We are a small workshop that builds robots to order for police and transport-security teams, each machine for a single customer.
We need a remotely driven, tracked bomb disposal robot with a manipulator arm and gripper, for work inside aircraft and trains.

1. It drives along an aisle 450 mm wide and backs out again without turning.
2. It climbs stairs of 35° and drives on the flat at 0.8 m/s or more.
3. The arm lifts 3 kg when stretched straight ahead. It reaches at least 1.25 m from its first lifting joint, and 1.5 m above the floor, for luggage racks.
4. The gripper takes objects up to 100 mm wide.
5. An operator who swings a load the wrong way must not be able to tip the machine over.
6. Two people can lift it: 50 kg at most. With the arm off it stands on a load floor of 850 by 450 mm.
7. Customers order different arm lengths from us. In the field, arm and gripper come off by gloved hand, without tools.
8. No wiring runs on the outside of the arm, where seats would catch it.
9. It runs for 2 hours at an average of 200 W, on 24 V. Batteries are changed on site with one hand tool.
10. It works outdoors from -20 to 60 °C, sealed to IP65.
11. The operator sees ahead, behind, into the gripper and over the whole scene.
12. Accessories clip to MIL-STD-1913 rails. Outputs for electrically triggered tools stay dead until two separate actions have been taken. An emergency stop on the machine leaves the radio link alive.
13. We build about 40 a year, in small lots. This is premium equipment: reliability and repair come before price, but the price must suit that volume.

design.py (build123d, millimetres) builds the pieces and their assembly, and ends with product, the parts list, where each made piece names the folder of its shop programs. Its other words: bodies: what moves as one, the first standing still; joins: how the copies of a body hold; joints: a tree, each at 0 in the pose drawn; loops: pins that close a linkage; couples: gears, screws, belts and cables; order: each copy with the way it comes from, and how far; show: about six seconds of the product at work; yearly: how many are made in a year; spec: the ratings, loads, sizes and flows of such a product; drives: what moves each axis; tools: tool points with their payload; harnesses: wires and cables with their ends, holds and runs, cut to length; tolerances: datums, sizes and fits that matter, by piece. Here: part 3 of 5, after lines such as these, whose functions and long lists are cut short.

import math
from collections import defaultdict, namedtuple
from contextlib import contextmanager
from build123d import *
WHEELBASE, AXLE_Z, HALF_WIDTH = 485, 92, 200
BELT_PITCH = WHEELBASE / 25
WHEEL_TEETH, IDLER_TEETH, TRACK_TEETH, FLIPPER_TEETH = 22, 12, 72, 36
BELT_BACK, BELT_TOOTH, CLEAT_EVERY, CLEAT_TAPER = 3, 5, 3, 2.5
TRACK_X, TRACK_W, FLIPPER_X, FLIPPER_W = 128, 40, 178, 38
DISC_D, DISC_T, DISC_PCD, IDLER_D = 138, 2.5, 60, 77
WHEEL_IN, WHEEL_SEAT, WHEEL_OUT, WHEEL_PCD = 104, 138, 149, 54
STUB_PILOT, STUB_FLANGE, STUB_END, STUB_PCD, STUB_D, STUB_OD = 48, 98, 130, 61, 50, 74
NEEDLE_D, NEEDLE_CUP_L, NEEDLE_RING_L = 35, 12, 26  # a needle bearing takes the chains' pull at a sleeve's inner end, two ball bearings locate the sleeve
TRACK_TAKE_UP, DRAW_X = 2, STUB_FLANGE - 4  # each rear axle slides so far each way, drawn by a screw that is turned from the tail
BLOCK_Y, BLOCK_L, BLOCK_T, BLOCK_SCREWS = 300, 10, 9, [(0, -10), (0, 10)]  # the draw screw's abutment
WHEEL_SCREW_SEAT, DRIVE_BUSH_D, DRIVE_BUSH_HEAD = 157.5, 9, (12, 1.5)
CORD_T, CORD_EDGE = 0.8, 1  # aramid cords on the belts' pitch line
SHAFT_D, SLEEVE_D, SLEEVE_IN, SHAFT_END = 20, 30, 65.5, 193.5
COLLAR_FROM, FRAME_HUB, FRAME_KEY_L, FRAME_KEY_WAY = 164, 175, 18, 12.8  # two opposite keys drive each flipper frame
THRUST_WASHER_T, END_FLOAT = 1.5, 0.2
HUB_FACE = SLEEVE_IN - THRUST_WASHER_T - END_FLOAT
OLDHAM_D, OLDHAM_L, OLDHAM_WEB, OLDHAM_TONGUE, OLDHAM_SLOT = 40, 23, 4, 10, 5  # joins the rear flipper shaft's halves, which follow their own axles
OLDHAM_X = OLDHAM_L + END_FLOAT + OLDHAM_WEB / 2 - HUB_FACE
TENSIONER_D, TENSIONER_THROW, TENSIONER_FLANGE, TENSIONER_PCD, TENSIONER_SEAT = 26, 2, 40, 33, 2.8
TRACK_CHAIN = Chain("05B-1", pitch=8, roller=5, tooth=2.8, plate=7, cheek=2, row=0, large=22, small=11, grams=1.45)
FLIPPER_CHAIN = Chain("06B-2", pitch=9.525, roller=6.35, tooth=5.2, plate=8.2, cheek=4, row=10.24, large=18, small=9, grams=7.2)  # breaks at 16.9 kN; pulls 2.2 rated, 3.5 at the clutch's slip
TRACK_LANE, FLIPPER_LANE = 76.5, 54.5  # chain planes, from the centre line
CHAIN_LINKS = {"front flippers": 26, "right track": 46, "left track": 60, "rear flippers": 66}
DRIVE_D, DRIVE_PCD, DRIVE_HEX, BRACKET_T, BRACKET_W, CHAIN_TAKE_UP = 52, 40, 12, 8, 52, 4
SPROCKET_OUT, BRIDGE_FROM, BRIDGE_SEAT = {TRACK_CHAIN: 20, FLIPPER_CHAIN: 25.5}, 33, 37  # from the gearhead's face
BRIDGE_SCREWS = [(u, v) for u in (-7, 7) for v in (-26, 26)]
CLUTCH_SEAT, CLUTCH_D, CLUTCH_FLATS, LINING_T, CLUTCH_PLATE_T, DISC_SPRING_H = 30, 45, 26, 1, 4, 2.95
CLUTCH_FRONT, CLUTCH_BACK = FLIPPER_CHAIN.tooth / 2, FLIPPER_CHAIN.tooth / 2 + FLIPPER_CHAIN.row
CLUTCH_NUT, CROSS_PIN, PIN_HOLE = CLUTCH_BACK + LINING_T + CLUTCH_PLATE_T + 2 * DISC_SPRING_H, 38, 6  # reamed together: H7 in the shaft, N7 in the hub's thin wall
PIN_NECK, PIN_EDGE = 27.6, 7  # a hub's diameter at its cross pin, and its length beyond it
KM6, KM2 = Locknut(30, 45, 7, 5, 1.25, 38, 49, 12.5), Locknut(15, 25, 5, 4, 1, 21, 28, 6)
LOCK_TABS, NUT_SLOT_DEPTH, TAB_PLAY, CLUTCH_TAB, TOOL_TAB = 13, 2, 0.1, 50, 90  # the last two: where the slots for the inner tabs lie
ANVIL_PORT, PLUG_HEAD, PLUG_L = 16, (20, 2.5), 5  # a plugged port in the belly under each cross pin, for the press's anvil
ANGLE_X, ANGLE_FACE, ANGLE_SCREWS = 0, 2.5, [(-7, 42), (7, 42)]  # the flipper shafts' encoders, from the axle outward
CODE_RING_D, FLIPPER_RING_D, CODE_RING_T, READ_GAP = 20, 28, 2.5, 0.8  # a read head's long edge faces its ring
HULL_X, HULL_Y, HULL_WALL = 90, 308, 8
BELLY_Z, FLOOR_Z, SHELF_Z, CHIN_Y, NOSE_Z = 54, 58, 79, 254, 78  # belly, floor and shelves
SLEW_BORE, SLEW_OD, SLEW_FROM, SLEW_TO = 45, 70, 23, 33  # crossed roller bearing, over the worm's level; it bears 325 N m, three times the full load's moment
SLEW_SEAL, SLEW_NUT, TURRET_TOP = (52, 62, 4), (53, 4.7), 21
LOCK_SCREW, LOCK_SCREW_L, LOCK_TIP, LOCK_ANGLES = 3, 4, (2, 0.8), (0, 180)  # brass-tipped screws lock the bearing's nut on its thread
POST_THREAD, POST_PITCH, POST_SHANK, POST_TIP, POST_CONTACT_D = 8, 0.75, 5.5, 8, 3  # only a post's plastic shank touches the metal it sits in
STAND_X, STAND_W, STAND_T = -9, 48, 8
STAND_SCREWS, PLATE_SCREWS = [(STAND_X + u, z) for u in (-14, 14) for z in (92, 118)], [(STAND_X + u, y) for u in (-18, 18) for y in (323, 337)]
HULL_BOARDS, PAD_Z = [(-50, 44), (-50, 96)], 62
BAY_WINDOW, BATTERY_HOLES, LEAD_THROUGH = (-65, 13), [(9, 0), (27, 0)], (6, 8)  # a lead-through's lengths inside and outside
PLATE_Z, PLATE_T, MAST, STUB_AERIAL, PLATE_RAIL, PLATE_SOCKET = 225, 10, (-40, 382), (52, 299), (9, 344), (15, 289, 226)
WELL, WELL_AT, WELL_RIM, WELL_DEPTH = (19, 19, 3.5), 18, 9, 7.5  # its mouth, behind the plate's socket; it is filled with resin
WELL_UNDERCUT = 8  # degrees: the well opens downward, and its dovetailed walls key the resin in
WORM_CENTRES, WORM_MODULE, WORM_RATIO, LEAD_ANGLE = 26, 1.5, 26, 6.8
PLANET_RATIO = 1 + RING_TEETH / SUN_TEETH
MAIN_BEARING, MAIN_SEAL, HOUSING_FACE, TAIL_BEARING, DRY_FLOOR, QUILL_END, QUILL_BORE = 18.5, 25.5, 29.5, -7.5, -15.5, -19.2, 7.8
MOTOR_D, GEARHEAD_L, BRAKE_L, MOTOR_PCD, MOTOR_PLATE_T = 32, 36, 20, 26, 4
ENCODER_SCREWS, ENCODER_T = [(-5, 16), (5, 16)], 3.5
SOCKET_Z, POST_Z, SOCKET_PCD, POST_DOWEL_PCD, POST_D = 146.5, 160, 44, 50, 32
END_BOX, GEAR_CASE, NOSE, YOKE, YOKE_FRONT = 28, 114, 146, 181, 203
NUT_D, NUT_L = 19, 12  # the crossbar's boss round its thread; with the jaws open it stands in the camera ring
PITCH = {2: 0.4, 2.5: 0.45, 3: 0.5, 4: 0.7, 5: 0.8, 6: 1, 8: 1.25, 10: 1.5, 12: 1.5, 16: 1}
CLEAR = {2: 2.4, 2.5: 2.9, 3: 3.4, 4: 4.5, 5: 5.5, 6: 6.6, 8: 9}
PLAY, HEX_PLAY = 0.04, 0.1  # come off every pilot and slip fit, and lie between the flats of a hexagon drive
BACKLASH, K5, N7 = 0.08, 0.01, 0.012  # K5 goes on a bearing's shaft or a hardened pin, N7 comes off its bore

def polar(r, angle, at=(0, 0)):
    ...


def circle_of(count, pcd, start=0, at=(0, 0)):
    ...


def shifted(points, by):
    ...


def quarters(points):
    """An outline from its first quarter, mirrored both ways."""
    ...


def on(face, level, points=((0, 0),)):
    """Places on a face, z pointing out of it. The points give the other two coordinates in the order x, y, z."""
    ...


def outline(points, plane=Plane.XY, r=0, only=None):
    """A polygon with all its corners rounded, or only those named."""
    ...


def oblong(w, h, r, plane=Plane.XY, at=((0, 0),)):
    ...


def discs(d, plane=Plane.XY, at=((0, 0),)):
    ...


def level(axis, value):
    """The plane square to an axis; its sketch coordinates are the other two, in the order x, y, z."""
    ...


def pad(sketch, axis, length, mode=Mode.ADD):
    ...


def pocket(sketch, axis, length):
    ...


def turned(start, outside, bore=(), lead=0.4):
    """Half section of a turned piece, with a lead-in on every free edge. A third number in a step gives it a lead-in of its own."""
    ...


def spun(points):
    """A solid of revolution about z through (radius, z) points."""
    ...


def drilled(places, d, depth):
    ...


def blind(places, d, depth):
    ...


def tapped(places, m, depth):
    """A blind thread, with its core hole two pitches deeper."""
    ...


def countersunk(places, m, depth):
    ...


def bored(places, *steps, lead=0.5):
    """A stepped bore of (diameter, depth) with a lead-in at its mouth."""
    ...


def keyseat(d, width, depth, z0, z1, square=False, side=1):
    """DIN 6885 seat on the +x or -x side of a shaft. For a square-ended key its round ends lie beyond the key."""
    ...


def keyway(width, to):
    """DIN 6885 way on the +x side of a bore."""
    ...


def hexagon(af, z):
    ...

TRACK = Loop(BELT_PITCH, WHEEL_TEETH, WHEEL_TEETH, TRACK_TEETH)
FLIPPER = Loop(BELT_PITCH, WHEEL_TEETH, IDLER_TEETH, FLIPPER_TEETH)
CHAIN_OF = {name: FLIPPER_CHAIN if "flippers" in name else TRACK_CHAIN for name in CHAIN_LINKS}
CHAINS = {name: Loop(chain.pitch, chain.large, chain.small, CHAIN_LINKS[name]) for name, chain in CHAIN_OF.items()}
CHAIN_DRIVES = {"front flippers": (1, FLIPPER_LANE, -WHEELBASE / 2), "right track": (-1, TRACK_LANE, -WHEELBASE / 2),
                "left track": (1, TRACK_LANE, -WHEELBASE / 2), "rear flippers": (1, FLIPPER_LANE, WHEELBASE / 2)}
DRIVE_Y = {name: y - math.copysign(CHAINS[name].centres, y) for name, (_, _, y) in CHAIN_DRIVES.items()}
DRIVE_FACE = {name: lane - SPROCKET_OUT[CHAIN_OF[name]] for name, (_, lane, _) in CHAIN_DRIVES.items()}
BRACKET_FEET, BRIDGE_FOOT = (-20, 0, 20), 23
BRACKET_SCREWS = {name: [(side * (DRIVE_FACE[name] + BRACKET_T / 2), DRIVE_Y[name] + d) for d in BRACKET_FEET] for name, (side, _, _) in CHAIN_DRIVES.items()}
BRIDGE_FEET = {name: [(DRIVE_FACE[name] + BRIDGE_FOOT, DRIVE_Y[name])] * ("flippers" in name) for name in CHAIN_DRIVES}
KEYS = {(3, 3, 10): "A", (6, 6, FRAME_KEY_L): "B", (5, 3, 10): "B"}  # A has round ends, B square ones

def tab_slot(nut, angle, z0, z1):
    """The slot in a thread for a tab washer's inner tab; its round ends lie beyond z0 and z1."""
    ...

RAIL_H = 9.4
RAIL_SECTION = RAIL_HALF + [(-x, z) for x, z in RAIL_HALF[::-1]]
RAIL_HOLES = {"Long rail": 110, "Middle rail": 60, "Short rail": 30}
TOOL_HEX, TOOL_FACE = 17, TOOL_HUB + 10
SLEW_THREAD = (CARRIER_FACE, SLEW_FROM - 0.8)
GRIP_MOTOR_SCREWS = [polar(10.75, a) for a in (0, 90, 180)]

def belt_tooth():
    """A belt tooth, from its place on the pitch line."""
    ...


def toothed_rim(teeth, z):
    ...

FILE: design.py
def make_drive_bush():
    """Its screw clamps it to the sleeve, metal on metal; its flank drives both wheels, with 4 MPa at the peak."""
    head, thickness = DRIVE_BUSH_HEAD
    with BuildPart() as p:
        revolve(turned(WHEEL_SEAT, [(DRIVE_BUSH_D - PLAY, WHEEL_SCREW_SEAT - thickness), (head, WHEEL_SCREW_SEAT)], [(CLEAR[5], WHEEL_SCREW_SEAT, 0)], lead=0.3), Axis.Z)
    return p.part


def make_track_cord(loop, width):
    with BuildPart() as p:
        with BuildSketch():
            add(loop.face(CORD_T / 2, 0))
            add(loop.face(-CORD_T / 2, 0), mode=Mode.SUBTRACT)
        extrude(amount=width / 2 - CORD_EDGE, both=True)
    return p.part


def track(loop, width, first):
    back, top, half = BELT_BACK / 2, AXLE_Z - TRACK.R, width / 2
    with BuildPart() as cleat:
        pad(outline([(0.8, -4), (top, -1.5), (top, 1.5), (0.8, 4)], level("Z", -half)), "Z", width)
        for s in (-1, 1):
            pocket(outline([(back + 0.5, s * half), (top, s * half), (top, s * (half - CLEAT_TAPER))], level("Y", -4)), "Y", 8)
    with BuildPart() as p:
        with BuildSketch():
            add(loop.face(back, 0))
            add(loop.face(-back, 0), mode=Mode.SUBTRACT)
            with Locations(*[loop.at(first + k) for k in range(loop.count)]):
                Polygon(*belt_tooth(), align=None)
            with Locations(*[loop.at(first + k + 0.5) * Pos(-back, 0) for k in range(loop.count)]):  # left by the ribs that carry the cords in the mould
                Rectangle(BELT_BACK - CORD_T + 0.04, 1, mode=Mode.SUBTRACT)
        extrude(amount=half, both=True)
        with Locations(*[loop.at(first + k) for k in range(0, loop.count, CLEAT_EVERY)]):
            add(cleat.part)
        add(make_track_cord(loop, width), mode=Mode.SUBTRACT)
    return p.part


def make_main_track():
    return track(TRACK, TRACK_W, -0.5)


def make_flipper_track():
    return track(FLIPPER, FLIPPER_W, 0)


def flipper_seat(side):
    """Key seats and screw hole at an outer end of a flipper shaft."""
    tapped(on("+Z" if side > 0 else "-Z", side * SHAFT_END), 8, 16)
    for flank in (-1, 1):
        keyseat(SHAFT_D, 6, 3.5, *sorted((side * FRAME_HUB, side * (FRAME_HUB + FRAME_KEY_L))), square=True, side=flank)


def make_flipper_shaft():
    with BuildPart() as p:
        revolve(turned(-SHAFT_END, [(SHAFT_D, SHAFT_END, 0.8)]), Axis.Z)
        for side in (-1, 1):
            flipper_seat(side)
        drilled(on("+X", 10, [(0, FLIPPER_LANE - CROSS_PIN)]), PIN_HOLE, 20)
    return p.part


OLDHAM_FACE = OLDHAM_WEB / 2 + END_FLOAT  # from the coupling's middle
OLDHAM_PIN = OLDHAM_FACE + OLDHAM_L - PIN_EDGE
ANVIL_PORTS = [(FLIPPER_LANE - CROSS_PIN, s * WHEELBASE / 2) for s in (-1, 1)] + [(OLDHAM_X + s * OLDHAM_PIN, WHEELBASE / 2) for s in (-1, 1)]


def half_shaft(coupling, pins=()):
    start = coupling + OLDHAM_FACE + OLDHAM_SLOT + 0.5
    with BuildPart() as p:
        revolve(turned(start, [(SHAFT_D, SHAFT_END, 0.8)]), Axis.Z)
        blind(on("-Z", start), 10, 80)  # lightening
        flipper_seat(1)
        drilled(on("+X", 10, [(0, z) for z in (coupling + OLDHAM_PIN, *pins)]), PIN_HOLE, 20)
    return p.part


def make_long_half_shaft():
    return half_shaft(OLDHAM_X, [FLIPPER_LANE - CROSS_PIN])


def make_short_half_shaft():
    return half_shaft(-OLDHAM_X)


def oldham_hub_blank():
    end = OLDHAM_FACE + OLDHAM_L
    with BuildPart() as p:
        revolve(turned(OLDHAM_FACE, [(OLDHAM_D, end - 2 * PIN_EDGE), (PIN_NECK, end)], [(SHAFT_D + 0.02, end)]), Axis.Z)
    return p.part


def make_oldham_hub():
    with BuildPart() as p:
        add(oldham_hub_blank())
        pocket(oblong(2 * OLDHAM_D, OLDHAM_TONGUE, 0, level("Z", OLDHAM_FACE).rotated((0, 0, 45))), "Z", OLDHAM_SLOT)  # the slots of two hubs cross
        drilled(on("+X", 16, [(0, OLDHAM_PIN)]), PIN_HOLE - N7, 32)
    return p.part


def make_oldham_disc():
    with BuildPart() as p:  # its tongues bear 80 MPa at the clutch's slip
        pad(discs(OLDHAM_D, level("Z", -OLDHAM_WEB / 2)), "Z", OLDHAM_WEB)
        for side in (-1, 1):
            tongue = oblong(*(2 * OLDHAM_D, OLDHAM_TONGUE - HEX_PLAY)[::side], 0) & discs(OLDHAM_D)
            pad(tongue, "Z", side * (OLDHAM_WEB / 2 + OLDHAM_SLOT))
    return p.part


def make_seal_collar():
    end = FRAME_HUB - COLLAR_FROM
    with BuildPart() as p:  # stops 0.3 short of the bearing
        revolve(turned(0.3, [(24, end - 4), (32, end)], [(SHAFT_D + PLAY, end)]), Axis.Z)
    return p.part


FRAME_OUT, DISC_SCREWS, TONGUE_R = HALF_WIDTH - DISC_T, circle_of(3, DISC_PCD, 100), DISC_PCD / 2 + 5
TENSIONER_SCREWS = circle_of(2, TENSIONER_PCD, 0, (0, -TENSIONER_THROW))


def frame_keyways(z):
    return oblong(2 * FRAME_KEY_WAY, 6, 0, level("Z", z))


def make_flipper_frame():
    """x runs from the axle to the tip."""
    tip, inside, web = (FLIPPER.centres, 0), FLIPPER_X - 18, 6
    eye = (FLIPPER.centres, -TENSIONER_THROW)
    under_belt = -BELT_BACK / 2 - BELT_TOOTH - 0.5
    edge = lambda x: (FLIPPER.R + under_belt - x * math.cos(math.radians(FLIPPER.leave))) / math.sin(math.radians(FLIPPER.leave))
    with BuildPart() as p:
        pad(outline([(52, -edge(52)), (156, -edge(156)), (156, edge(156)), (52, edge(52))], level("Z", inside)), "Z", FRAME_OUT - inside)
        pocket(discs(DISC_D + 2, level("Z", inside)), "Z", 189.5 - inside)
        pocket(discs(IDLER_D + 3, level("Z", inside), [tip]), "Z", 40)
        with BuildSketch(level("Z", 189.5)):  # tongue under the disc
            Circle(TONGUE_R)
            Polygon(polar(TONGUE_R, -110), (52, -edge(52)), (52, edge(52)), polar(TONGUE_R, 110), align=None)
        extrude(amount=FRAME_OUT - 189.5)
        pad(discs(36, level("Z", FRAME_HUB)), "Z", 190 - FRAME_HUB)
        with BuildSketch(level("Z", FLIPPER_X - web)) as arm:
            Polygon((130, -30), (165, -30), (165, 30), (130, 30), align=None)
            with Locations(tip):
                Circle(IDLER_D / 2 + 1.5, mode=Mode.SUBTRACT)
            with Locations((eye[0] - 23, eye[1])):
                SlotOverall(86, 40)
            fillet([arm.vertices().sort_by_distance((147, eye[1] + y))[0] for y in (-20, 20)], 3.2)
        extrude(amount=2 * web)
        for x0, x1 in ((74, 94), (97, 117), (120, 138)):
            for side in (-1, 1):
                cell = [(x0, side * 1.5), (x1, side * 1.5), (x1, side * (edge(x1) - 3.5)), (x0, side * (edge(x0) - 3.5))]
                pocket(outline(cell, level("Z", FRAME_OUT), 3.5), "Z", -17.5)
                pocket(outline(cell, level("Z", inside), 3.5), "Z", 17.5)
        for side in (-1, 1):  # lightening under the disc
            pocket(outline([(38, side * 4), (63, side * 4), (48, side * 43), (20, side * 34)], level("Z", FRAME_OUT), 3.5), "Z", -4.5)
        bored(on("-Z", FRAME_HUB), (SHAFT_D + 0.02, FRAME_OUT - FRAME_HUB))
        pocket(frame_keyways(FRAME_HUB), "Z", FRAME_OUT - FRAME_HUB)
        drilled(on("+Z", FLIPPER_X + web, [eye]), TENSIONER_FLANGE + 4, web - TENSIONER_SEAT)
        bored(on("+Z", FLIPPER_X + TENSIONER_SEAT, [eye]), (TENSIONER_D, 2 * web))
        drilled(on("+Z", FRAME_OUT, DISC_SCREWS), 4, 8)
        drilled(on("-Z", FLIPPER_X - web, shifted(TENSIONER_SCREWS, tip)), 3, 2 * web)
    return p.part


def make_flipper_disc():
    with BuildPart() as p:
        revolve(turned(SHAFT_END, [(SHAFT_D - PLAY, FRAME_OUT), (DISC_D, HALF_WIDTH - 0.5), (120, HALF_WIDTH)]), Axis.Z)  # its screw clamps it to the shaft's end
        countersunk(on("+Z", HALF_WIDTH), 8, 7)
        countersunk(on("+Z", HALF_WIDTH, DISC_SCREWS), 4, DISC_T)
    return p.part


def make_tensioner():
    eye = (0, -TENSIONER_THROW)
    with BuildPart() as p:  # eccentric bush, turned and locked from the side with the belt on
        pad(discs(TENSIONER_D - PLAY, level("Z", -6), [eye]), "Z", 12)
        pad(discs(TENSIONER_FLANGE, level("Z", TENSIONER_SEAT), [eye]), "Z", 2)
        with BuildSketch(level("Z", TENSIONER_SEAT)):
            for start in (-60, 120):
                SlotArc(Edge.make_three_point_arc(*[polar(TENSIONER_PCD / 2, start + a, eye) for a in (0, 60, 120)]), CLEAR[3])
        extrude(amount=2, mode=Mode.SUBTRACT)
        bored(on("+Z", 6) + on("-Z", -6), (16 - N7, 5), (13, 6))
        drilled(on("+Z", 6, [(0, -11.5)]), 3, 12)
    return p.part


def make_idler_axle():
    with BuildPart() as p:
        revolve(turned(-13.8, [(8 + 0.6 * K5, -1), (10.5, 1, 0), (8 + 0.6 * K5, 13.8)]), Axis.Z)
        tapped(on("+Z", 13.8) + on("-Z", -13.8), 4, 8.5)
    return p.part


def make_tip_idler():
    out = HALF_WIDTH - FLIPPER_X
    with BuildPart() as p:
        pad(discs(10.5, level("Z", 6)), "Z", 1)
        pad(toothed_rim(IDLER_TEETH, 7), "Z", out - DISC_T - 7)
        pad(discs(IDLER_D, level("Z", out)), "Z", -DISC_T)
        bored(on("-Z", 6), (8.03, 8), lead=0.3)
        bored(on("+Z", out), (22, 1), (12, 5), (CLEAR[4], 9), lead=0)
        with BuildSketch(level("Z", out)):
            with PolarLocations(22, IDLER_TEETH):
                SlotOverall(6, 3)
        extrude(amount=-5, mode=Mode.SUBTRACT)
    return p.part


def pitch_radius(chain, teeth):
    return chain.pitch / 2 / math.sin(math.pi / teeth)


def sprocket_blank(chain, teeth, hub, bore, back):
    """The hub of a duplex sprocket lies between its rows."""
    tip, half = round(2 * pitch_radius(chain, teeth)) + 4, chain.tooth / 2
    with BuildPart() as p:
        revolve(turned(-back, [(tip, half - chain.row)] * bool(chain.row) + [(hub, -half), (tip, half)], [(bore + 0.02, half)]), Axis.Z)
    return p.part


def sprocket(chain, teeth, hub, bore, back):
    seat, flank, flare = 0.52 * chain.roller, 0.8 * chain.roller, 30 if teeth < 11 else 25
    with BuildPart() as p:
        add(sprocket_blank(chain, teeth, hub, bore, back))
        with BuildSketch(mode=Mode.PRIVATE) as gap:
            with BuildLine():
                a, b = polar(seat, 90 + flare), polar(seat, 270 - flare)
                ThreePointArc(a, (-seat, 0), b)
                Polyline(a, polar(flank, flare, a), polar(flank, -flare, b), b)
            make_face()
        with BuildSketch(level("Z", chain.tooth / 2)):
            with PolarLocations(pitch_radius(chain, teeth), teeth):
                add(gap.sketch)
        extrude(amount=-chain.tooth - chain.row, mode=Mode.SUBTRACT)
    return p.part


TRACK_SPROCKET, MOTOR_SPROCKET = (TRACK_CHAIN, TRACK_CHAIN.large, 42, SLEEVE_D, 11), (TRACK_CHAIN, TRACK_CHAIN.small, 20, 12, 15)
FLIPPER_SPROCKET, DUPLEX_SPROCKET = (FLIPPER_CHAIN, FLIPPER_CHAIN.large, CLUTCH_D, CLUTCH_SEAT, CLUTCH_BACK), (FLIPPER_CHAIN, FLIPPER_CHAIN.small, 17.5, DRIVE_HEX, CLUTCH_BACK)


def make_track_sprocket():
    with BuildPart() as p:
        add(sprocket(*TRACK_SPROCKET))
        keyway(5, 16.3)
        drilled(on("+X", 21, [(0, -6)]), 4, 6)
    return p.part


def make_flipper_sprocket():
    return sprocket(*FLIPPER_SPROCKET)


CLUTCH_THREAD = (-CLUTCH_NUT - KM6.washer - KM6.width - 0.25, -CLUTCH_NUT + 2)
FLAT_RUN_OUT = 4.2  # the flats are milled from the side, with the pin's hole


def clutch_hub_blank():
    with BuildPart() as p:  # two disc springs clamp the flipper sprocket on it with 8.3 kN: it slips at 95 N m
        end = HUB_FACE - FLIPPER_LANE
        revolve(turned(-CROSS_PIN - PIN_EDGE, [(PIN_NECK, CLUTCH_THREAD[0]), (CLUTCH_SEAT - PLAY, CLUTCH_FRONT + LINING_T), (CLUTCH_D, end)], [(SHAFT_D + 0.02, end)]), Axis.Z)
    return p.part


def make_clutch_hub():
    with BuildPart() as p:
        add(clutch_hub_blank())
        flats = [(s * (CLUTCH_FLATS + 10 - PLAY) / 2, FLAT_RUN_OUT - CLUTCH_BACK - 20) for s in (-1, 1)]
        pocket(oblong(10, 40, FLAT_RUN_OUT, level("Y", -CLUTCH_SEAT / 2), flats), "Y", CLUTCH_SEAT)
        tab_slot(KM6, CLUTCH_TAB, -CROSS_PIN - PIN_EDGE, 0.5 - CLUTCH_NUT)
        drilled(on("+Y", 16, [(0, -CROSS_PIN)]), PIN_HOLE - N7, 32)
    return p.part


def clutch_plate_bore():
    return discs(CLUTCH_SEAT + 0.1) & oblong(CLUTCH_FLATS + 0.1, 40, 0)


def make_clutch_plate():
    with BuildPart() as p:
        pad(discs(CLUTCH_D), "Z", CLUTCH_PLATE_T)
        pocket(clutch_plate_bore(), "Z", CLUTCH_PLATE_T)
    return p.part


def make_disc_spring():
    return spun([(15.25, 0), (30, DISC_SPRING_H - 2.5), (30, DISC_SPRING_H), (15.25, 2.5)])  # as fitted; it is 4.3 high when free


def make_motor_sprocket():
    with BuildPart() as p:
        add(sprocket(*MOTOR_SPROCKET))
        keyway(4, 7.8)
        drilled(on("-X", -10, [(0, -9.6)]), 4, 6)
    return p.part


def make_duplex_motor_sprocket():
    with BuildPart() as p:
        add(sprocket(*DUPLEX_SPROCKET))
        pocket(hexagon(DRIVE_HEX + HEX_PLAY, CLUTCH_FRONT), "Z", -20)
        drilled(on("+Y", 10, [(0, -FLIPPER_CHAIN.row / 2)]), 3, 6)
    return p.part


def make_chain(drive):
    loop, chain = CHAINS[drive], CHAIN_OF[drive]
    inside = chain.tooth / 2 + 0.2
    with BuildPart() as p:
        for z in sorted({-inside - chain.cheek - chain.row, -inside - chain.cheek, inside}):
            pad(loop.face(chain.plate / 2, z), "Z", chain.cheek)
            pocket(loop.face(-chain.plate / 2, z), "Z", chain.cheek)
        with Locations(*[loop.at(k) * Pos(pitch_radius(chain, chain.small) - loop.r, 0, -chain.row / 2) for k in range(loop.count)]):
            Cylinder(chain.roller / 2, 2 * inside + 0.8 + chain.row)
    return p.part


def make_motor_bracket():
    drop, half = AXLE_Z - PAD_Z, BRACKET_W / 2
    with BuildPart() as p:
        pad(outline(quarters([(half, drop)]), r=16, only=[(-half, drop), (half, drop)]), "Z", BRACKET_T)
        bored(on("-Z", 0), (32, 3.2), (22, BRACKET_T))
        countersunk(on("+Z", BRACKET_T, circle_of(4, DRIVE_PCD, 45)), 5, BRACKET_T)
        drilled(on("+Z", BRACKET_T, BRIDGE_SCREWS), 4, BRACKET_T)
        tapped(on("-Y", -drop, [(d, BRACKET_T / 2) for d in BRACKET_FEET]), 5, 11.3)
    return p.part


def make_shaft_bridge():
    """Carries the outer end of a flipper gearhead's shaft. In the motor bracket's coordinates."""
    drop, top = AXLE_Z - PAD_Z, BRIDGE_FROM + 8
    with BuildPart() as p:
        pad(oblong(22, 2 * drop, 2, level("Z", BRACKET_T)), "Z", BRIDGE_SEAT - BRACKET_T)
        pad(oblong(22, 42, 0, level("Z", BRIDGE_SEAT)), "Z", top - BRIDGE_SEAT)
        pocket(oblong(30, 2 * drop - 16, 0, level("Z", BRACKET_T)), "Z", BRIDGE_FROM - BRACKET_T)
        bored(on("+Z", top), (14, 8))
        drilled(on("+Z", BRIDGE_SEAT, BRIDGE_SCREWS), CLEAR[4], BRIDGE_SEAT)
        drilled(on("-Y", -drop, [(0, BRIDGE_FOOT)]), 5, 8)
    return p.part


def make_clamp_strip():
    with BuildPart() as p:  # covers a bracket's slots under the belly
        pad(oblong(13, 62, 3), "Z", 2)
        drilled(on("-Z", 0, [(0, d) for d in BRACKET_FEET]), CLEAR[5], 2)
    return p.part


def make_clamp_plate():
    foot = BRIDGE_FOOT - BRACKET_T / 2
    half = [(-6.5, 35), (6.5, 35), (6.5, 15), (foot + 6.5, 15)]
    with BuildPart() as p:  # covers the slots of a flipper drive's bracket and bridge
        pad(outline(half + [(x, -y) for x, y in half[::-1]], r=3), "Z", 2)
        drilled(on("-Z", 0, [(0, d) for d in BRACKET_FEET] + [(foot, 0)]), CLEAR[5], 2)
    return p.part


def make_drive_motor(gearhead, motor, brake):
    with BuildPart() as p:
        revolve(turned(-brake, [(38, -motor), (50, -gearhead), (DRIVE_D, 0), (32 - PLAY, 3)], [(0, -10), (12.2, 3)]), Axis.Z)
        drilled(on("+Z", 0, circle_of(4, DRIVE_PCD, 45)), 5, 10)
    return p.part


def make_drive_motor_shaft():
    with BuildPart() as p:
        revolve(turned(-9.9, [(12, 21.4)]), Axis.Z)
        pad(oblong(4, 16, 2, level("X", 0), [(0, 13)]), "X", 7.5)
    return p.part


def make_flipper_motor_shaft():
    with BuildPart() as p:
        revolve(turned(-9.9, [(12 - 0.02, BRIDGE_FROM + 8)]), Axis.Z)
        pad(hexagon(DRIVE_HEX, 3.5), "Z", 26)
    return p.part


ANGLE_HEAD = Pos(ANGLE_FACE - DRY_FLOOR, (FLIPPER_RING_D - CODE_RING_D) / 2, AXLE_Z - SHELF_Z) * Rot(-90, 0, 0)


def make_encoder_plate():
    """Holds a flipper shaft's encoder head, level with the shaft. Its origin lies under the shaft, and y points away from it."""
    with BuildPart() as p:
        pad(oblong(24, 35, 2, at=[(0, 30.5)]), "Z", 4)
        pad(oblong(5, 10, 0, at=[(ANGLE_FACE + 2.5, 21)]), "Z", AXLE_Z - SHELF_Z + 8)
        pocket(oblong(CLEAR[3], CLEAR[3] + 2 * TRACK_TAKE_UP, CLEAR[3], at=ANGLE_SCREWS), "Z", 4)
        drilled([ANGLE_HEAD * at for at in on("-X", DRY_FLOOR, ENCODER_SCREWS)], 2, 5)
    return p.part


# ================================================================ antenna plate
PLATE_EDGE, PLATE_EDGE_SCREWS = -52, [(y, PLATE_Z + PLATE_T / 2) for y in (324, 360)]
MAST_SOCKET_L = 23


def well_section(depth):
    (x, y, _), (w, h, r), wider = PLATE_SOCKET, WELL, depth * math.tan(math.radians(WELL_UNDERCUT))
    return oblong(w + 2 * wider, h + 2 * wider, r + wider, level("Z", PLATE_Z - WELL_RIM + depth), [(x + WELL_AT, y)])


def well():
    with BuildPart() as p:
        loft([well_section(0), well_section(WELL_RIM + WELL_DEPTH)], ruled=True)
    return p.part


def make_mast_socket():
    with BuildPart() as p:
        revolve(turned(-6, [(12, 0), (22, 13), (18, MAST_SOCKET_L)], [(0, MAST_SOCKET_L - 7), (9, MAST_SOCKET_L)]), Axis.Z)
    return p.part


def make_antenna_plate():
    """In the hull's coordinates."""
    top, (x, y, z) = PLATE_Z + PLATE_T, PLATE_SOCKET
    with BuildPart() as p:
        pad(outline([(PLATE_EDGE, 394), (PLATE_EDGE, 312), (x, 312), (x, 276), (112, 276), (112, 314), (52, 314), (52, 358), (-28, 358), (-28, 394)], level("Z", PLATE_Z), 3.5), "Z", PLATE_T)
        pad(oblong(30, 25, 3.5, level("Z", PLATE_Z), [(x + 15, y)]), "Z", -WELL_RIM)
        add(well(), mode=Mode.SUBTRACT)
        drilled(on("-X", x, [(y, z)]), 12, 10)
        tapped(on("-Z", PLATE_Z, PLATE_SCREWS), 4, 7.1)
        tapped(on("-X", PLATE_EDGE, PLATE_EDGE_SCREWS), 2.5, 6)
        drilled(on("+Z", top, [MAST, STUB_AERIAL]), 10, PLATE_T)
        drilled(on("+Z", top, [(PLATE_RAIL[0] + s * RAIL_HOLES["Middle rail"] / 2, PLATE_RAIL[1]) for s in (-1, 1)]), 4, PLATE_T)
        tapped(on("+Z", top, shifted(LATCH_SCREWS, LATCH)), 3, 6)
    return p.part

def make_antenna_stand():
    """In the hull's coordinates. It holds the counterpoise clear of a 40 degree stair."""
    back, under = HULL_Y + STAND_T, PLATE_Z - 6
    with BuildPart() as p:
        pad(outline([(HULL_Y, 84), (back, 84), (back, under), (343, under), (343, PLATE_Z), (HULL_Y, PLATE_Z)], level("X", STAND_X - STAND_W / 2)), "X", STAND_W)
        pocket(oblong(24, 74, 8, level("Y", HULL_Y), [(STAND_X, 172)]), "Y", STAND_T)
        drilled(on("+Y", back, STAND_SCREWS), CLEAR[5], STAND_T)
        drilled(on("-Z", under, PLATE_SCREWS), CLEAR[4], 6)
    return p.part


LATCH, LATCH_SCREWS = (101, 295), [(0, -9), (0, 9)]


def make_reel_catch():
    with BuildPart() as p:
        pad(oblong(18, 34, 2), "Z", 6)
        pocket(oblong(8, 40, 0, at=[(9, 0)]), "Z", 3)
        countersunk(on("+Z", 6, LATCH_SCREWS), 3, 6)
    return p.part


def make_antenna_spring():
    with BuildPart() as p:
        coils = [step for k in range(7) for step in ((19, 4 * k + 3), (17, 4 * k + 4))]
        revolve(turned(-PLATE_T, [(10, 0)] + coils + [(19, 30)], [(4, -2), (0, 20), (10, 30)], lead=0), Axis.Z)
    return p.part


def make_stub_antenna():
    with BuildPart() as p:
        add(spun([(0, -8), (5, -8), (5, 0), (15, 0), (17, 3), (13.5, 24), (10.5, 66), (9, 68), (0, 68)]))
    return p.part


def make_whip_antenna():
    with BuildPart() as p:
        pad(discs(10), "Z", -8)
        pad(oblong(14, 16, 3), "Z", 136)
        pocket(oblong(7, 42, 2, level("Y", -8), [(0, 27), (0, 76)]), "Y", 4)
        pad(discs(7, level("X", -9), [(2, 122)]), "X", 18)
        with Locations((0, 11)):
            add(spun([(0, 106), (4.5, 106), (4.5, 150), (2.5, 168), (1, 168), (0.8, 258), (1.8, 264), (0, 264)]))
        with BuildLine() as loop:
            FilletPolyline((0, -7, 132), (0, -29, 132), (0, -29, 84), (0, -3, 84), radius=10)
        sweep(discs(4, level("Y", -7), [(0, 132)]), loop.wire())
    return p.part


def make_counterpoise():
    with BuildPart() as p:
        revolve(turned(-135, [(5, 0), (4, 7)]), Axis.Z)
    return p.part


PAN_Z, TILT_Z, DOME_R = 17, 57, 22


def make_pan_tilt_base():
    """Its clamp sits on a MIL-STD-1913 rail along y, whose top is z = 0."""
    with BuildPart() as p:
        pad(oblong(34, 30, 3, level("Z", -6)), "Z", 14)
        pad(discs(14, level("Z", 8)), "Z", PAN_Z - 2)
        pad(discs(12, level("X", 17), [(0, 2)]), "X", 9)
        pocket(outline(shifted(RAIL_SECTION, (0, -RAIL_H)), level("Y", -20)), "Y", 40)
    return p.part


def make_pan_tilt_fork():
    with BuildPart() as p:
        pad(discs(2 * DOME_R, level("Z", PAN_Z)), "Z", TILT_Z - PAN_Z)
        with Locations((0, 0, TILT_Z)):
            Sphere(DOME_R, arc_size1=0, align=(Align.CENTER, Align.CENTER, Align.MIN))
        pocket(oblong(28.4, 60, 0, level("Z", TILT_Z - DOME_R - 3)), "Z", 60)
        drilled(on("-Z", PAN_Z), 14.1, 6)
        drilled(on("-X", -17.2, [(0, TILT_Z)]), 6.1, 34.4)
    return p.part


def make_pan_tilt_head():
    with BuildPart() as p:
        Sphere(DOME_R, rotation=(0, 90, 0))
        Box(28, 60, 60, mode=Mode.INTERSECT)
        pad(discs(6, level("X", -17)), "X", 34)
        for x, z, d in ((-6, -6, 12), (7, -6, 8), (-5, 7, 8), (6, 7, 8)):
            pad(discs(d, level("Y", 0), [(x, z)]), "Y", -21.5)
            drilled(on("-Y", -23, [(x, z)]), d - 2, 3)
    return p.part


# ================================================================ list of pieces
AL, AL_HARD = "aluminium 6061-T6", "aluminium 7075-T6"
STEEL, STAINLESS, ACETAL = "alloy steel 42CrMo4", "stainless steel 303", "acetal (POM)"
GREY, DARK, BLACK, BRIGHT = "#5d5d5d anodised aluminium", "#434345 anodised aluminium", "#232323 anodised aluminium", "stainless steel"
MADE = {
    (AL, DARK): ["Hull", "Deck", "Hatch", "Battery bay", "Control bay", "Bay cover", "Battery door", "Pod shell", "Antenna plate", "Antenna stand", "Clamp strip", "Clamp plate", "Tension block",
                 "Long rail", "Middle rail", "Short rail"],
    (AL, BLACK): ["Nose panel", "Pod foot", "Tail bar"],
    (AL_HARD, DARK): ["Flipper frame"],
    (AL_HARD, BLACK): ["Tow bar"],
    (AL, GREY): ["Flipper disc", "Motor bracket", "Shaft bridge", "Encoder plate", "Turret housing", "Post cap", "Joint cover", "Worm cap", "Brake cap", "Motor plate",
                 "Motor tube", "Elbow tube", "Long tube", "Short tube", "Terminal tube", "Link box", "Rail box", "Box cover", "End box", "End lid", "Gripper body", "Gear case", "Gripper nose", "Tensioner"],
    (AL, "#858585 anodised aluminium"): ["Camera shell"],
    (AL, "aluminium"): ["Camera ring", "Reel catch"],
    (AL_HARD, "#d8dadd anodised aluminium"): ["Deck socket"],
    (AL_HARD, GREY): ["Stub axle", "Bearing ring", "Coupling base", "Turret post", "Joint housing", "Seal collar", "Drive bush", "Root elbow", "Tool boss", "Yoke", "Finger", "Guide link", "Jaw"],
    (STAINLESS, BRIGHT): ["Coupling ring", "Tool ring", "Tool hub", "Idler axle"],
    ("stainless steel 304", BRIGHT): ["Guard tab"],
    ("stainless steel 304", "#434345 paint"): ["Nose guard"],
    (STEEL, "blackened steel"): ["Wheel sleeve", "Flipper shaft", "Output shaft", "Wrist shaft", "Worm coupling", "Ring gear", "Turret ring gear", "Turret nut", "Roll spindle", "Roll pinion", "Lead screw", "Gripper pinion",
                                 "Track sprocket", "Flipper sprocket", "Motor sprocket", "Duplex motor sprocket", "Clutch hub", "Clutch plate", "Long half shaft", "Short half shaft", "Oldham hub"],
    ("case-hardening steel 16MnCr5", "steel"): ["Worm", "Turret worm", "Sun gear", "Planet gear"],
    ("bronze CuAl10", "bronze"): ["Worm wheel"],
    ("phosphor bronze", "bronze"): ["Crossbar", "Oldham disc", "Pinion bridge"],
    (ACETAL, "#555555 plastic"): ["Main wheel", "Tip idler"],
    (ACETAL, "#2a2a2a plastic"): ["Flipper wheel", "Upper guide"],
    (ACETAL, "#8c8c8c plastic"): ["Lower guide"],
    ("rubber NR", "#1d1d1d rubber"): ["Main track", "Flipper track"],
    ("rubber NBR", "black rubber"): ["Deck gasket", "Hatch gasket", "Box gasket", "Lid gasket"],  # drawn as cut; their screws squeeze them by a fifth
    ("FR4", "green"): ["Axis board", "Wrist board", "Gripper board", "Power board"],
}
PIECES = {name: {"folder": name.lower().replace(" ", "_"), "material": material, "finish": finish} for (material, finish), names in MADE.items() for name in names}


def threads(places, d, depth, male=False, pitch=None):
    return [{"male": male, "d": d, "pitch": pitch or PITCH[d], "from": list(at.position), "to": list((at * Pos(0, 0, -depth)).position)} for at in places]


def buy(name, what, finish, grams, material="steel", **more):
    PIECES[name] = {"bought": what, "finish": finish, "material": material, "grams": grams, **more}


for name, listed in {"Coupling base": threads(on("+Z", POST_Z - SOCKET_Z), 62, 5.5, True, 1), "Coupling ring": threads(on("-Z", -6.5), 62, 6.5, False, 1),
                     "Tool boss": threads(on("-Z", TOOL_FACE), 45, 8, True, 1), "Tool ring": threads(on("+Z", TOOL_FACE + 6), 45, 6, False, 1),
                     "Deck socket": threads(on("-Z", SLEW_THREAD[0]), SLEW_BORE, SLEW_THREAD[1] - SLEW_THREAD[0], True, 1), "Turret nut": threads(on("-Z", 0), SLEW_BORE, SLEW_NUT[1], False, 1),
                     "Wrist shaft": threads(on("+Z", TOOL_FACE + 6), KM2.thread, 6, True, 1),
                     "Clutch hub": threads(on("-Z", CLUTCH_THREAD[0]), CLUTCH_SEAT, CLUTCH_THREAD[1] - CLUTCH_THREAD[0], True, 1.5),
                     "Lead screw": threads(on("+Z", 202.5), 8, 18.5, True), "Crossbar": threads(on("-Z", YOKE + 4), 8, NUT_L)}.items():
    PIECES[name]["threads"] = listed

# Screws are A4-80 and go in with thread-locking compound
SCREW_KINDS = {"Cap": "ISO4762", "Button": "ISO7380", "Black button": "ISO7380", "Countersunk": "ISO10642", "Black countersunk": "ISO10642", "Set": "ISO4026", "Black set": "ISO4026", "Hexagon": "ISO4017"}
BEARINGS = {"6804": ("BEARING 6804", 18), "688": ("BEARING 688", 4), "6806": ("deep groove ball bearing 6806-2RS C3, 30 x 42 x 7", 26),
            "6001": ("BEARING 6001", 21), "6808": ("deep groove ball bearing 6808, 40 x 52 x 7", 33), "CRB4510": ("crossed roller bearing CRBH 4510, 45 x 70 x 10", 160)}
for size, (what, grams) in BEARINGS.items():
    buy(f"Bearing {size} inner ring", what, "steel", 0.4 * grams)
    buy(f"Bearing {size} outer ring", what, "steel", 0.6 * grams)

# Gearmotors of the worm joints: watts, planetary ratio, grams; then torque, peak torque and speed at the joint.
WORM_DRIVES = {"turret": (50, 14, 330, 40, 60, 25), "shoulder": (90, 28, 520, 120, 170, 12), "first elbow": (60, 23, 470, 70, 105, 15),
               "second elbow": (50, 18, 420, 40, 60, 20), "wrist": (25, 14, 340, 15, 25, 25)}
WORM_EFFICIENCY, PLANET_EFFICIENCY = 0.55, 0.96
for axis, (watts, ratio, grams, torque, *_) in WORM_DRIVES.items():
    gain = WORM_RATIO * WORM_EFFICIENCY * PLANET_RATIO * PLANET_EFFICIENCY
    what = f"DC motor 24 V {watts} W with 32 mm planetary gearhead {ratio}:1, output {torque / gain:.1f} N m" + ", and holding brake" * (axis != "turret")
    buy(f"{axis.capitalize()} gearmotor", what, "black paint", grams - 15, threads=threads(on("+Z", 0, circle_of(4, MOTOR_PCD, 45)), 3, 6))
    buy(f"{axis.capitalize()} gearmotor shaft", what, "steel", 15)
for name, grams in (("Turret brake", 140), ("Turret brake disc", 20)):
    buy(name, "spring-applied holding brake 44 x 20, 1.3 N m, 24 V 6 W", "blackened steel", grams)
for name, what, grams in (("Track", "brushless motor 24 V 250 W with 52 mm planetary gearhead 12:1, output 6.5 N m, Hall encoder and holding brake", 1120),
                          ("Flipper", "DC motor 24 V 60 W with 52 mm cycloidal gearhead 394:1, output 32 N m, 64 N m peak, and holding brake", 1030)):
    buy(f"{name} gearmotor", what, "black paint", grams, threads=threads(on("+Z", 0, circle_of(4, DRIVE_PCD, 45)), 5, 10))
    buy(f"{name} gearmotor shaft", what, "steel", 30)
for name, ratio in {"Roll": 300, "Grip": 83}.items():
    what = f"DC motor 24 V 22 W with 26 mm planetary gearhead {ratio}:1 and absolute multi-turn encoder"
    buy(f"{name} gearmotor", what, "black paint", 165, threads=threads(on("+Z", 0, GRIP_MOTOR_SCREWS), 2.5, 5.5))
    buy(f"{name} gearmotor shaft", what, "steel", 6)
for drive, links in CHAIN_LINKS.items():
    chain = CHAIN_OF[drive]
    buy(f"Chain {links} links", f"roller chain {chain.name}, {chain.pitch} mm pitch, {links} links, closed with a riveted link", "steel", round(chain.grams * links))
for bore, outside, width, grams in ((8, 12, 3, 0.5), (24, 32, 4, 3), (32, 42, 4, 4), (35, 42, 4, 3), (42, 52, 4, 5), (*SLEW_SEAL, 6)):
    buy(f"Shaft seal {bore}", f"radial lip seal {bore} x {outside} x {width}", "black rubber", grams, "rubber NBR")
for name, loop, width in (("Main track cord", TRACK, TRACK_W), ("Flipper track cord", FLIPPER, FLIPPER_W)):  # stretches 0.15% at the drive's peak
    buy(name, f"endless band of rubberised aramid cord, {loop.count * BELT_PITCH:.1f} x {width - 2 * CORD_EDGE} x {CORD_T}, breaking load 9 kN", "#c8b040 plastic", round(0.65 * loop.count), "fabric")
buy("Clutch lining", "sintered bronze friction disc 30 x 45 x 1, friction 0.3", "bronze", 6, "bronze")
buy("Disc spring", "disc spring DIN 2093 60 x 30.5 x 2.5, free height 4.3", "blackened steel", 41, "spring steel")
buy("Cable liner", "nylon cable bush 6.6 x 8 x 4", "white plastic", 0.1, "PA6")
buy("Quill liner", "nylon sleeve 7 x 7.8 x 40 with one flared end", "white plastic", 0.4, "PA6")
buy("O-ring 40", "ORING 40x1.5", "black rubber", 0.3, "rubber NBR")
buy("O-ring 75", "ORING 75x1.5", "black rubber", 0.5, "rubber NBR")
buy("Plain bush 20", "PTFE-lined wrapped bush 20 x 23 x 10", "bronze", 7, "bronze")
buy("Bay O-ring", "O-ring 262 x 2", "black rubber", 3, "rubber NBR")
buy("Plain bush 12", "PTFE-lined wrapped bush 12 x 14 x 8", "bronze", 2.5, "bronze")
buy("Plain bush 10", "PTFE-lined wrapped bush 10 x 12 x 10", "bronze", 2.6, "bronze")
buy("Flanged bush 12", "PTFE-lined flanged bush 12 x 14 x 12", "bronze", 4.5, "bronze")
buy("Plain bush 8", "PTFE-lined wrapped bush 8 x 10 x 8", "bronze", 2, "bronze")
buy("Flanged bush", "PTFE-lined flanged bush 4 x 5.5 x 4", "bronze", 1, "bronze")
buy("Needle thrust bearing", "needle thrust bearing AX 8 16 with plate CP 8 16, 8 x 16 x 3.1", "steel", 3)
buy("Needle bearing", "drawn cup needle bearing HK 0808, 8 x 12 x 8", "steel", 3)
buy("Needle cup 35", "drawn cup needle bearing HK 3512, 35 x 42 x 12", "steel", 27)
buy("Needle inner ring 35", "hardened inner ring IR 30 x 35 x 26", "steel", 50)
buy("Shim", "shim ring DIN 988 12 x 18, 0.1 to 0.3 thick", "steel", 0.2)
buy("Thrust bearing", "thrust ball bearing F8-16M, 8 x 16 x 5", "steel", 4)
buy("Circlip 30", "circlip DIN 471 30 x 1.5", "blackened steel", 3, "spring steel", flexible=True)
buy("Circlip 20", "circlip DIN 471 20 x 1.2", "blackened steel", 1, "spring steel", flexible=True)
buy("Circlip 12", "circlip DIN 471 12 x 1", "blackened steel", 0.5, "spring steel", flexible=True)
buy("Locknut KM6", "locknut KM6, M30 x 1.5", "steel", 43, threads=threads(on("+Z", 7), 30, 7, pitch=1.5))
buy("Tolerance ring", "torque-limiting tolerance ring 52 x 54 x 8, greased, slips at 65 N m", "steel", 4, "spring steel")
buy("Locknut KM2", "locknut KM2, M15 x 1", "steel", 10, threads=threads(on("+Z", 5), 15, 5, pitch=1))
buy("Tab washer MB6", "tab washer DIN 5406 MB6, 30 x 49 x 1.25", "steel", 8)
buy("Tab washer MB2", "tab washer DIN 5406 MB2, 15 x 28 x 1", "steel", 3)
buy("Lock screw", "hexagon socket set screw M3 x 4 with a brass tip", BRIGHT, 0.2, "stainless steel 316", threads=threads(on("+Z", 0), LOCK_SCREW, LOCK_SCREW_L - LOCK_TIP[1], True))
buy("Wide washer M8", "washer ISO 7093 M8, 8.4 x 24 x 2", BRIGHT, 6, "stainless steel 304")
buy("Thrust washer", "sintered bronze thrust washer 20 x 30 x 1.5", "bronze", 4, "bronze")
for (width, height, length), form in KEYS.items():
    buy(f"Key {width}x{height}x{length}", f"parallel key DIN 6885 {form} {width} x {height} x {length}", "steel", round(0.007 * width * height * length, 1))
for size in ("3x8", "4x12", "4x20", "4x26", "4x32", "5x16"):
    PIECES[f"Dowel {size}"] = {"bought": f"ISO2338 {size}", "finish": BRIGHT}
for length in (18, 28):
    buy(f"Dowel 6x{length}", f"hardened dowel pin ISO 8734 6 m6 x {length}", "steel", round(0.22 * length))
PIECES["Cable gland"] = {"bought": "GLAND M12", "finish": "#8a8a8a plastic"}
buy("Belly plug", "blanking plug M16 x 1 with low hexagon socket head and captive O-ring, IP68", DARK, 4, "aluminium", threads=threads(on("+Z", 0), ANVIL_PORT, PLUG_L, True))
buy("Jaw pad", "rubber buffer 12 x 8 with M3 insert", "black rubber", 2, "rubber NR", threads=threads(on("-Z", 0), 3, 4.5))
buy("Tie mount", "adhesive cable tie mount 12 x 12", "black plastic", 0.3, "PA6")
buy("Short board spacer", "spacer 2.7 x 5 x 2", "white plastic", 0.1, "PA6")
buy("Board spacer", "spacer 3.2 x 6 x 5", "white plastic", 0.2, "PA6")
buy("Cable bush", "split rubber cable bush 14 x 5 for a 3 mm bundle", "black rubber", 1, "rubber EPDM")
for name, d, pins in (("Arm", 16, "7 pins 10 A"), ("Tool", 10, "6 pins 3 A")):
    for half in ("socket", "plug"):
        buy(f"{name} {half}", f"sealed, keyed blind-mate connector {d} mm, {half} with crimp contacts, {pins}", "black plastic", d / 4, "PA6")
buy("Grommet 4", "sealing grommet for a 4 mm cable and a 7 hole", "black rubber", 1, "rubber EPDM")
buy("Lead-through", "potted lead-through M10 x 1 with O-ring and two 4 mm2 tails, 30 A, IP68", BRIGHT, 7, "brass", threads=threads(on("+Z", 0), 10, LEAD_THROUGH[0], True, 1))
what = "insulated spring terminal post, plastic M8 x 0.75 shank round a brass solder contact, 500 V to the panel, 5 A, IP67"
buy("Terminal post", what, "#a81c22 plastic", 1.2, "PA6", threads=threads(on("+Z", 0), POST_THREAD, POST_SHANK, True, POST_PITCH))
buy("Terminal contact", what, "brass", 1, "brass")
buy("Panel socket", "push-pull panel socket, M12 body, 6 pins and 2 coaxial contacts, IP67", BRIGHT, 14, "brass", threads=threads(on("+Z", 0), 12, 6, True))
buy("Mast socket", "push-pull socket, 22 mm shell on an M12 shank, 6 pins and 2 coaxial contacts, IP67", BRIGHT, 24, "aluminium", threads=threads(on("+Z", 0), 12, 6, True))
buy("Potting", "two-part polyurethane potting resin, 7 ml", "black plastic", 8, "polyurethane")
buy("Deck vent", "pressure equalising vent M12, IP67", BRIGHT, 9, "aluminium", threads=threads(on("+Z", 0), 12, 5, True))
buy("Bay vent", "flat pressure equalising vent M12 x 0.75, IP67", "#b4b6b8 plastic", 3, "PA6", threads=threads(on("+Z", 0), 12, 5, True, 0.75))
buy("Stop button", "latching emergency stop switch, 16 mm, 24 V 3 A, IP65", "#b8b8bc plastic", 25, "PA6", threads=threads(on("+Z", 0), 16, 8, True))
buy("Main switch", "rotary switch, 16 mm, 30 V 5 A, IP67", "black plastic", 18, "PA6", threads=threads(on("+Z", 0), 16, 10, True))
buy("Arming switch", "key switch, 16 mm, 30 V 3 A, IP67, its key free only when off", BRIGHT, 24, "brass", threads=threads(on("+Z", 0), 16, 10, True))
buy("Battery pack", "sealed lithium-ion battery pack 25.2 V 9 Ah, seven pouch cells 120 x 88 x 6, with protection, fuse, thermistor, pull strap and an IP67 XT60 outlet", "#b09c78 plastic", 1500, "ABS")
buy("Battery pad", "self-adhesive foam pad 60 x 25 x 1.5", "black rubber", 0.4, "foam")
buy("Track controller", "dual brushless motor controller 24 V 2 x 15 A, 30 A for 2 s, with a supply inlet for each channel, CAN, Hall inputs and brake outputs", BLACK, 130, "aluminium")
buy("Radio computer", "control computer with two CAN ports, inertial sensor, video encoder and radio, 12 V 15 W", BLACK, 190, "aluminium")
buy("Camera module", "sealed colour camera module 32 mm with ring light, 9 to 36 V 1.5 W", "#151515 plastic", 30, "PC")
buy("Encoder head", "magnetic absolute off-axis encoder read head, 3.3 V, with solder pads", "green plastic", 2, "FR4")
buy("Encoder ring", "magnetic code ring 12 x 20 x 2.5 for an absolute encoder", "blackened steel", 4)
buy("Flipper encoder ring", "magnetic code ring 20 x 28 x 2.5 for an absolute encoder", "blackened steel", 5)
for name in ("Slip ring stator", "Slip ring rotor"):
    buy(name, "through-bore slip ring 20 x 38 x 10, 4 circuits 1 A", "black plastic", 10, "PA6")
buy("Antenna spring", "antenna spring base, M10, with a moulded-in coaxial tail, IP67", "#c3c9d4 paint", 40, "stainless steel 304",
    threads=threads(on("+Z", 0), 10, PLATE_T, True) + threads(on("+Z", 30), 10, 10) + threads(on("-Z", -PLATE_T), 4, 8))
buy("Whip antenna", "folding whip antenna on its mast, UHF", "#2c2c2c plastic", 75, "PA6", threads=threads(on("+Z", 0), 10, 8, True))
buy("Stub antenna", "stub antenna 2.4 GHz", "#202020 plastic", 45, "ASA", threads=threads(on("+Z", 0), 10, 8, True))
buy("Counterpoise", "flexible counterpoise rod for the UHF antenna", "#202020 plastic", 10, "PA6", threads=threads(on("+Z", 7), 4, 7, True))
for name, finish, grams in (("Pan-tilt base", DARK, 45), ("Pan-tilt fork", "#151515 plastic", 70), ("Pan-tilt head", "#151515 plastic", 60)):
    buy(name, "pan-tilt camera 12 V 4 W with two servo motors and their encoders, on a rail clamp", finish, grams, "aluminium")


# ================================================================ where each copy sits, what holds it and when it goes in
PLACES, BODIES, JOINS, JOINTS, COUPLES, LOOPS, DRIVES, ORDER = defaultdict(list), defaultdict(list), [], [], [], [], [], []
BENCHES, MOUNTS = [ORDER], {}
X, Y, Z = Vector(1, 0, 0), Vector(0, 1, 0), Vector(0, 0, 1)
ALONG_X = Location(Plane.YZ)  # lays a turned piece along x, its key toward +y
FLIP = Rot(180, 0, 0)


def spot(frame, *point):
    return [round(v, 4) for v in (frame * Pos(*point)).position] if point else spot(frame, 0, 0, 0)


def way(frame, direction=Z):
    return [round(v, 7) for v in (frame * Pos(Vector(direction))).position - frame.position]


def copy(piece, at, body="chassis"):
    PLACES[piece].append(at)
    BODIES[body].append(f"{piece}-{len(PLACES[piece])}")
    return BODIES[body][-1]


def step(names, frame=None, direction=Z, travel=40, **more):
    names = [names] if isinstance(names, str) else list(names)
    BENCHES[-1].append({"put": names, **({"from": way(frame, direction), "travel": travel} if frame and "path" not in more else {}), **more})


def put(piece, at, body="chassis", direction=Z, travel=40, **joined):
    """A copy that comes in along one of its own directions; the first of a group just stands there."""
    name = copy(piece, at, body)
    step(name, at if BENCHES[-1] else None, direction, travel)
    JOINS.extend([name, other, how] for how, other in joined.items())
    return name


@contextmanager
def group(name, frame, direction=Z, travel=60, **more):
    """What is put inside is built aside, and then comes in as one."""
    BENCHES.append([])
    yield
    steps = BENCHES.pop()
    BENCHES[-1].append({"group": name, "steps": steps})
    step("@" + name, frame if BENCHES[-1][:-1] else None, direction, travel, **more)


def screws(kind, d, length, frame, places, body="chassis", sunk=0):
    piece = f"{kind} screw M{d}x{length}"
    PIECES[piece] = {"bought": f"{SCREW_KINDS[kind]} M{d}x{length}", "finish": "#262626 stainless steel" if "Black" in kind else BRIGHT}
    by_way = defaultdict(list)
    for at in places:
        by_way[tuple(way(frame * at))].append(copy(piece, frame * at, body))
    for direction, names in by_way.items():
        step(names, Location(), direction, length + 2 + sunk)
    return names[-1]


def belly_screws(d, length, points, under=0):
    """Their heads, and what lies under them, are bedded in sealant."""
    screws("Button", d, length, WORLD, on("-Z", BELLY_Z - under, points))


def locknut(size, at, nut, body):
    """Once the nut is set, the tab that faces one of its slots is bent into it."""
    put(f"Tab washer MB{size}", at, body)
    put(f"Locknut KM{size}", at * Pos(0, 0, nut.washer), body)


def bearing(size, at, inside, outside, direction=Z, travel=40):
    """inside and outside name the bodies of its rings."""
    rings = copy(f"Bearing {size} inner ring", at, inside), copy(f"Bearing {size} outer ring", at, outside)
    step(rings, at, direction, travel)
    return rings


def seat(bearings, shaft, housing):
    for inner, outer in bearings:
        JOINS.extend([[inner, shaft, "press"], [outer, housing, "press"]])


def hinge(name, parent, child, at, direction=Z, span=None):
    JOINTS.append({"name": name, "type": "hinge", "on": parent, "moves": child, "at": spot(at), "axis": way(at, direction), **({"range": span} if span else {})})


def drive(joint, motor, rated, peak, speed, brake=True, **more):
    DRIVES.append({"joint": joint, "by": list(motor), "rated": rated, "peak": peak, "speed": speed, "brake": brake, **more})


def tie_mount(name, at, base, travel=20):
    MOUNTS[name] = put("Tie mount", at, travel=travel, glue=base), at


def encoder_head(axis, frame, body="chassis", travel=40):
    ENCODERS[axis], ENCODER_AT[axis] = put("Encoder head", frame, body, -X, travel), frame
    screws("Cap", 2, 8, frame, on("-X", DRY_FLOOR - ENCODER_T, ENCODER_SCREWS), body)


def terminal_post(at, body="chassis", travel=12):
    """Gives the contact."""
    pair = copy("Terminal post", at, body), copy("Terminal contact", at, body)
    step(pair, at, travel=travel)
    return pair[1]


def gearmotor(kind, at, body, rotor, turn=0):
    pair = copy(f"{kind} gearmotor", at, body), copy(f"{kind} gearmotor shaft", at * Rot(0, 0, turn), rotor)
    step(pair)
    return pair


# ---------------------------------------------------------------- hull, axles and chain drives
WORLD = Location()
SIDE = {1: Pos(0, 0, AXLE_Z) * ALONG_X, -1: Pos(0, 0, AXLE_Z) * Rot(0, 0, 180) * ALONG_X}
CORNERS = {(side, end): SIDE[side] * Pos(side * y, 0, 0) for side in (1, -1) for end, y in (("front", -WHEELBASE / 2), ("rear", WHEELBASE / 2))}
UPRIGHT = Rot(0, 0, 90)
HAND = {1: "left", -1: "right"}
hull = put("Hull", WORLD)
big_sprockets, flipper_shafts, MOTORS, ENCODERS, ENCODER_AT, BOARDS = {}, {}, {}, {}, {}, {}

for (side, end), corner in CORNERS.items():
    wheel, flippers, at = f"{HAND[side]} {end} wheel", f"{end} flippers", corner * UPRIGHT
    hinge(f"{HAND[side]} track" if end == "front" else wheel, "chassis", wheel, corner, side * Z)
    with group(f"{HAND[side]} {end} axle", at):
        stub, inner = put("Stub axle", corner * Rot(0, 0, -90 * side)), at * Pos(0, 0, HULL_X - HULL_WALL)
        outer = bearing("6806", at * Pos(0, 0, STUB_END - 12), wheel, "chassis")
        put("Shaft seal 32", at * Pos(0, 0, STUB_END - 4), press=stub)
        sleeve = put("Wheel sleeve", corner, wheel, travel=80)  # a tube through the stub axle backs the outer bearing's inner ring
        seat([outer, bearing("6806", inner * Pos(0, 0, NEEDLE_RING_L), wheel, "chassis", -Z, 55)], sleeve, stub)  # the second slides into the warmed stub axle
        put("Needle cup 35", inner, direction=-Z, press=stub)
        put("Needle inner ring 35", inner, wheel, -Z, 50, press=sleeve)
        put("Circlip 30", at * Pos(0, 0, 80.5), wheel, -Z, 25, snap=sleeve)
        put("Plain bush 20", at * Pos(0, 0, 66), wheel, -Z, press=sleeve)
        JOINS.append([bearing("6804", at * Pos(0, 0, 157), flippers, wheel)[1], sleeve, "press"])  # the flipper shaft, h6, slides through it
        put("Shaft seal 24", at * Pos(0, 0, 165), wheel, press=sleeve)
        if end == "front":
            put("Key 5x3x10", corner * Pos(SLEEVE_D / 2 - 1.9, 0, 67), wheel, X, 15)
    screws("Cap", 4, 16, corner, on("+Z", STUB_FLANGE, circle_of(4, STUB_PCD, 45)), sunk=40)
    if end == "rear":
        at = SIDE[side] * Pos(side * BLOCK_Y, 0)
        put("Tension block", at, travel=10)
        screws("Button", 4, 16, at, on("+Z", HULL_X + BLOCK_T, BLOCK_SCREWS))
        screws("Cap", 4, 35, WORLD, on("+Y", BLOCK_Y + BLOCK_L / 2, [(side * DRAW_X, AXLE_Z)]))
    else:
        at = corner * Pos(0, 0, TRACK_LANE)
        with group(f"{HAND[side]} track sprocket", at, path=[way(at, -25 * Z), [0, 0, 90]]):
            big_sprockets[f"{HAND[side]} track"] = put("Track sprocket", at, wheel)
            screws("Set", 4, 5, at, on("+X", SLEEVE_D / 2 + 1.1 + 5, [(0, -6)]), wheel)

for end, outward in (("front", 180), ("rear", 0)):
    flippers, at, lane = f"{end} flippers", CORNERS[1, end] * UPRIGHT, CORNERS[1, end] * Pos(0, 0, FLIPPER_LANE)
    hinge(flippers, "chassis", flippers, at)
    with group(f"{end} clutch", lane, Y, 90):
        hub = put("Clutch hub", lane, flippers)
        put("Clutch lining", lane * Pos(0, 0, CLUTCH_FRONT), flippers, -Z, 50)
        big_sprockets[flippers] = put("Flipper sprocket", lane, flippers, -Z, 50)
        put("Clutch lining", lane * Pos(0, 0, -CLUTCH_BACK) * FLIP, flippers)
        put("Clutch plate", lane * Pos(0, 0, -CLUTCH_BACK - LINING_T) * FLIP, flippers)
        put("Disc spring", lane * Pos(0, 0, 2 * DISC_SPRING_H - CLUTCH_NUT) * FLIP, flippers)
        put("Disc spring", lane * Pos(0, 0, -CLUTCH_NUT), flippers, -Z)
        locknut("6", lane * Pos(0, 0, -CLUTCH_NUT) * Rot(0, 0, CLUTCH_TAB) * FLIP, KM6, flippers)
    ring, pins = put("Flipper encoder ring", at * Pos(0, 0, ANGLE_X - CODE_RING_T / 2), flippers, X, 60), {hub: FLIPPER_LANE - CROSS_PIN}
    if end == "front":
        flipper_shafts[1, end] = flipper_shafts[-1, end] = put("Flipper shaft", at, flippers, travel=400, glue=ring)
    else:
        middle = at * Pos(0, 0, OLDHAM_X)
        with group("Oldham coupling", at, X, 90):
            pins[put("Oldham hub", middle * FLIP, flippers)] = OLDHAM_X - OLDHAM_PIN
            put("Oldham disc", middle * Rot(0, 0, 45), flippers)
            pins[put("Oldham hub", middle, flippers)] = OLDHAM_X + OLDHAM_PIN
        for half in (at, at * FLIP):
            put("Thrust washer", half * Pos(0, 0, HUB_FACE), flippers, X, 60)
        flipper_shafts[1, end] = put("Long half shaft", at, flippers, travel=240, glue=ring)
        flipper_shafts[-1, end] = put("Short half shaft", at * FLIP, flippers, travel=160)
    for hub, x in pins.items():  # a hollow anvil, 11 across, comes up through the belly's port and backs the hub
        put("Dowel 6x28", at * on("+X", -14, [(0, x)])[0], flippers, travel=70, press=hub)
    at = Pos(ANGLE_X, 0, SHELF_Z) * Rot(0, 0, outward) * Pos(0, WHEELBASE / 2)
    with group(f"{end} angle sensor", at, path=[way(at, 3 * Y), [0, 0, 60]]):
        put("Encoder plate", at)
        encoder_head(flippers, at * ANGLE_HEAD)
    screws("Button", 3, 10, at, on("+Z", 4, ANGLE_SCREWS), sunk=50)
step([copy("Belly plug", at) for at in on("-Z", BELLY_Z, ANVIL_PORTS)], WORLD, -Z, 10)

for name, (side, lane, axle) in CHAIN_DRIVES.items():
    rotor, face = f"{name} motor", SIDE[side] * Pos(side * DRIVE_Y[name], 0, DRIVE_FACE[name])
    turn = 0 if side * axle < 0 else 180
    with group(f"{name} drive", face, Y, 90):
        motor = MOTORS[name] = gearmotor("Track" if "track" in name else "Flipper", face, "chassis", rotor, turn)
        put("Motor bracket", face)
        screws("Countersunk", 5, 16, face, on("+Z", BRACKET_T, circle_of(4, DRIVE_PCD, 45)))
        at = face * Pos(0, 0, lane - DRIVE_FACE[name]) * Rot(0, 0, turn)
        if "track" in name:
            small = put("Motor sprocket", at, rotor)
            screws("Set", 4, 4, at, on("-X", -10, [(0, -9.6)]), rotor)
        else:
            small = put("Duplex motor sprocket", at, rotor)
            screws("Set", 3, 3, at, on("+Y", DRIVE_HEX / 2 + 3, [(0, -FLIPPER_CHAIN.row / 2)]), rotor)
            with group(f"{name} bridge", face):
                bridge = put("Shaft bridge", face)
                put("Plain bush 12", face * Pos(0, 0, BRIDGE_FROM), press=bridge)
            screws("Cap", 4, 35, face, on("+Z", BRIDGE_SEAT, BRIDGE_SCREWS))
    put("Clamp plate" if BRIDGE_FEET[name] else "Clamp strip", Pos(*BRACKET_SCREWS[name][1], BELLY_Z - 2), direction=-Z, travel=10)
    belly_screws(5, 20, BRACKET_SCREWS[name], 2)
    for foot in BRIDGE_FEET[name]:
        belly_screws(5, 16, [foot], 2)
    chain = copy(f"Chain {CHAIN_LINKS[name]} links", SIDE[side] * Pos(side * axle, 0, lane) * Rot(0, 0, turn))
    step(chain, in_place="opened")
    hinge(rotor, "chassis", rotor, face, side * Z)
    COUPLES.append({"follows": rotor, "drive": name, "between": [small, big_sprockets[name]], "belt": chain})
    drive(name, motor, *((12, 30, 840) if "track" in name else (60, 90, 25)))
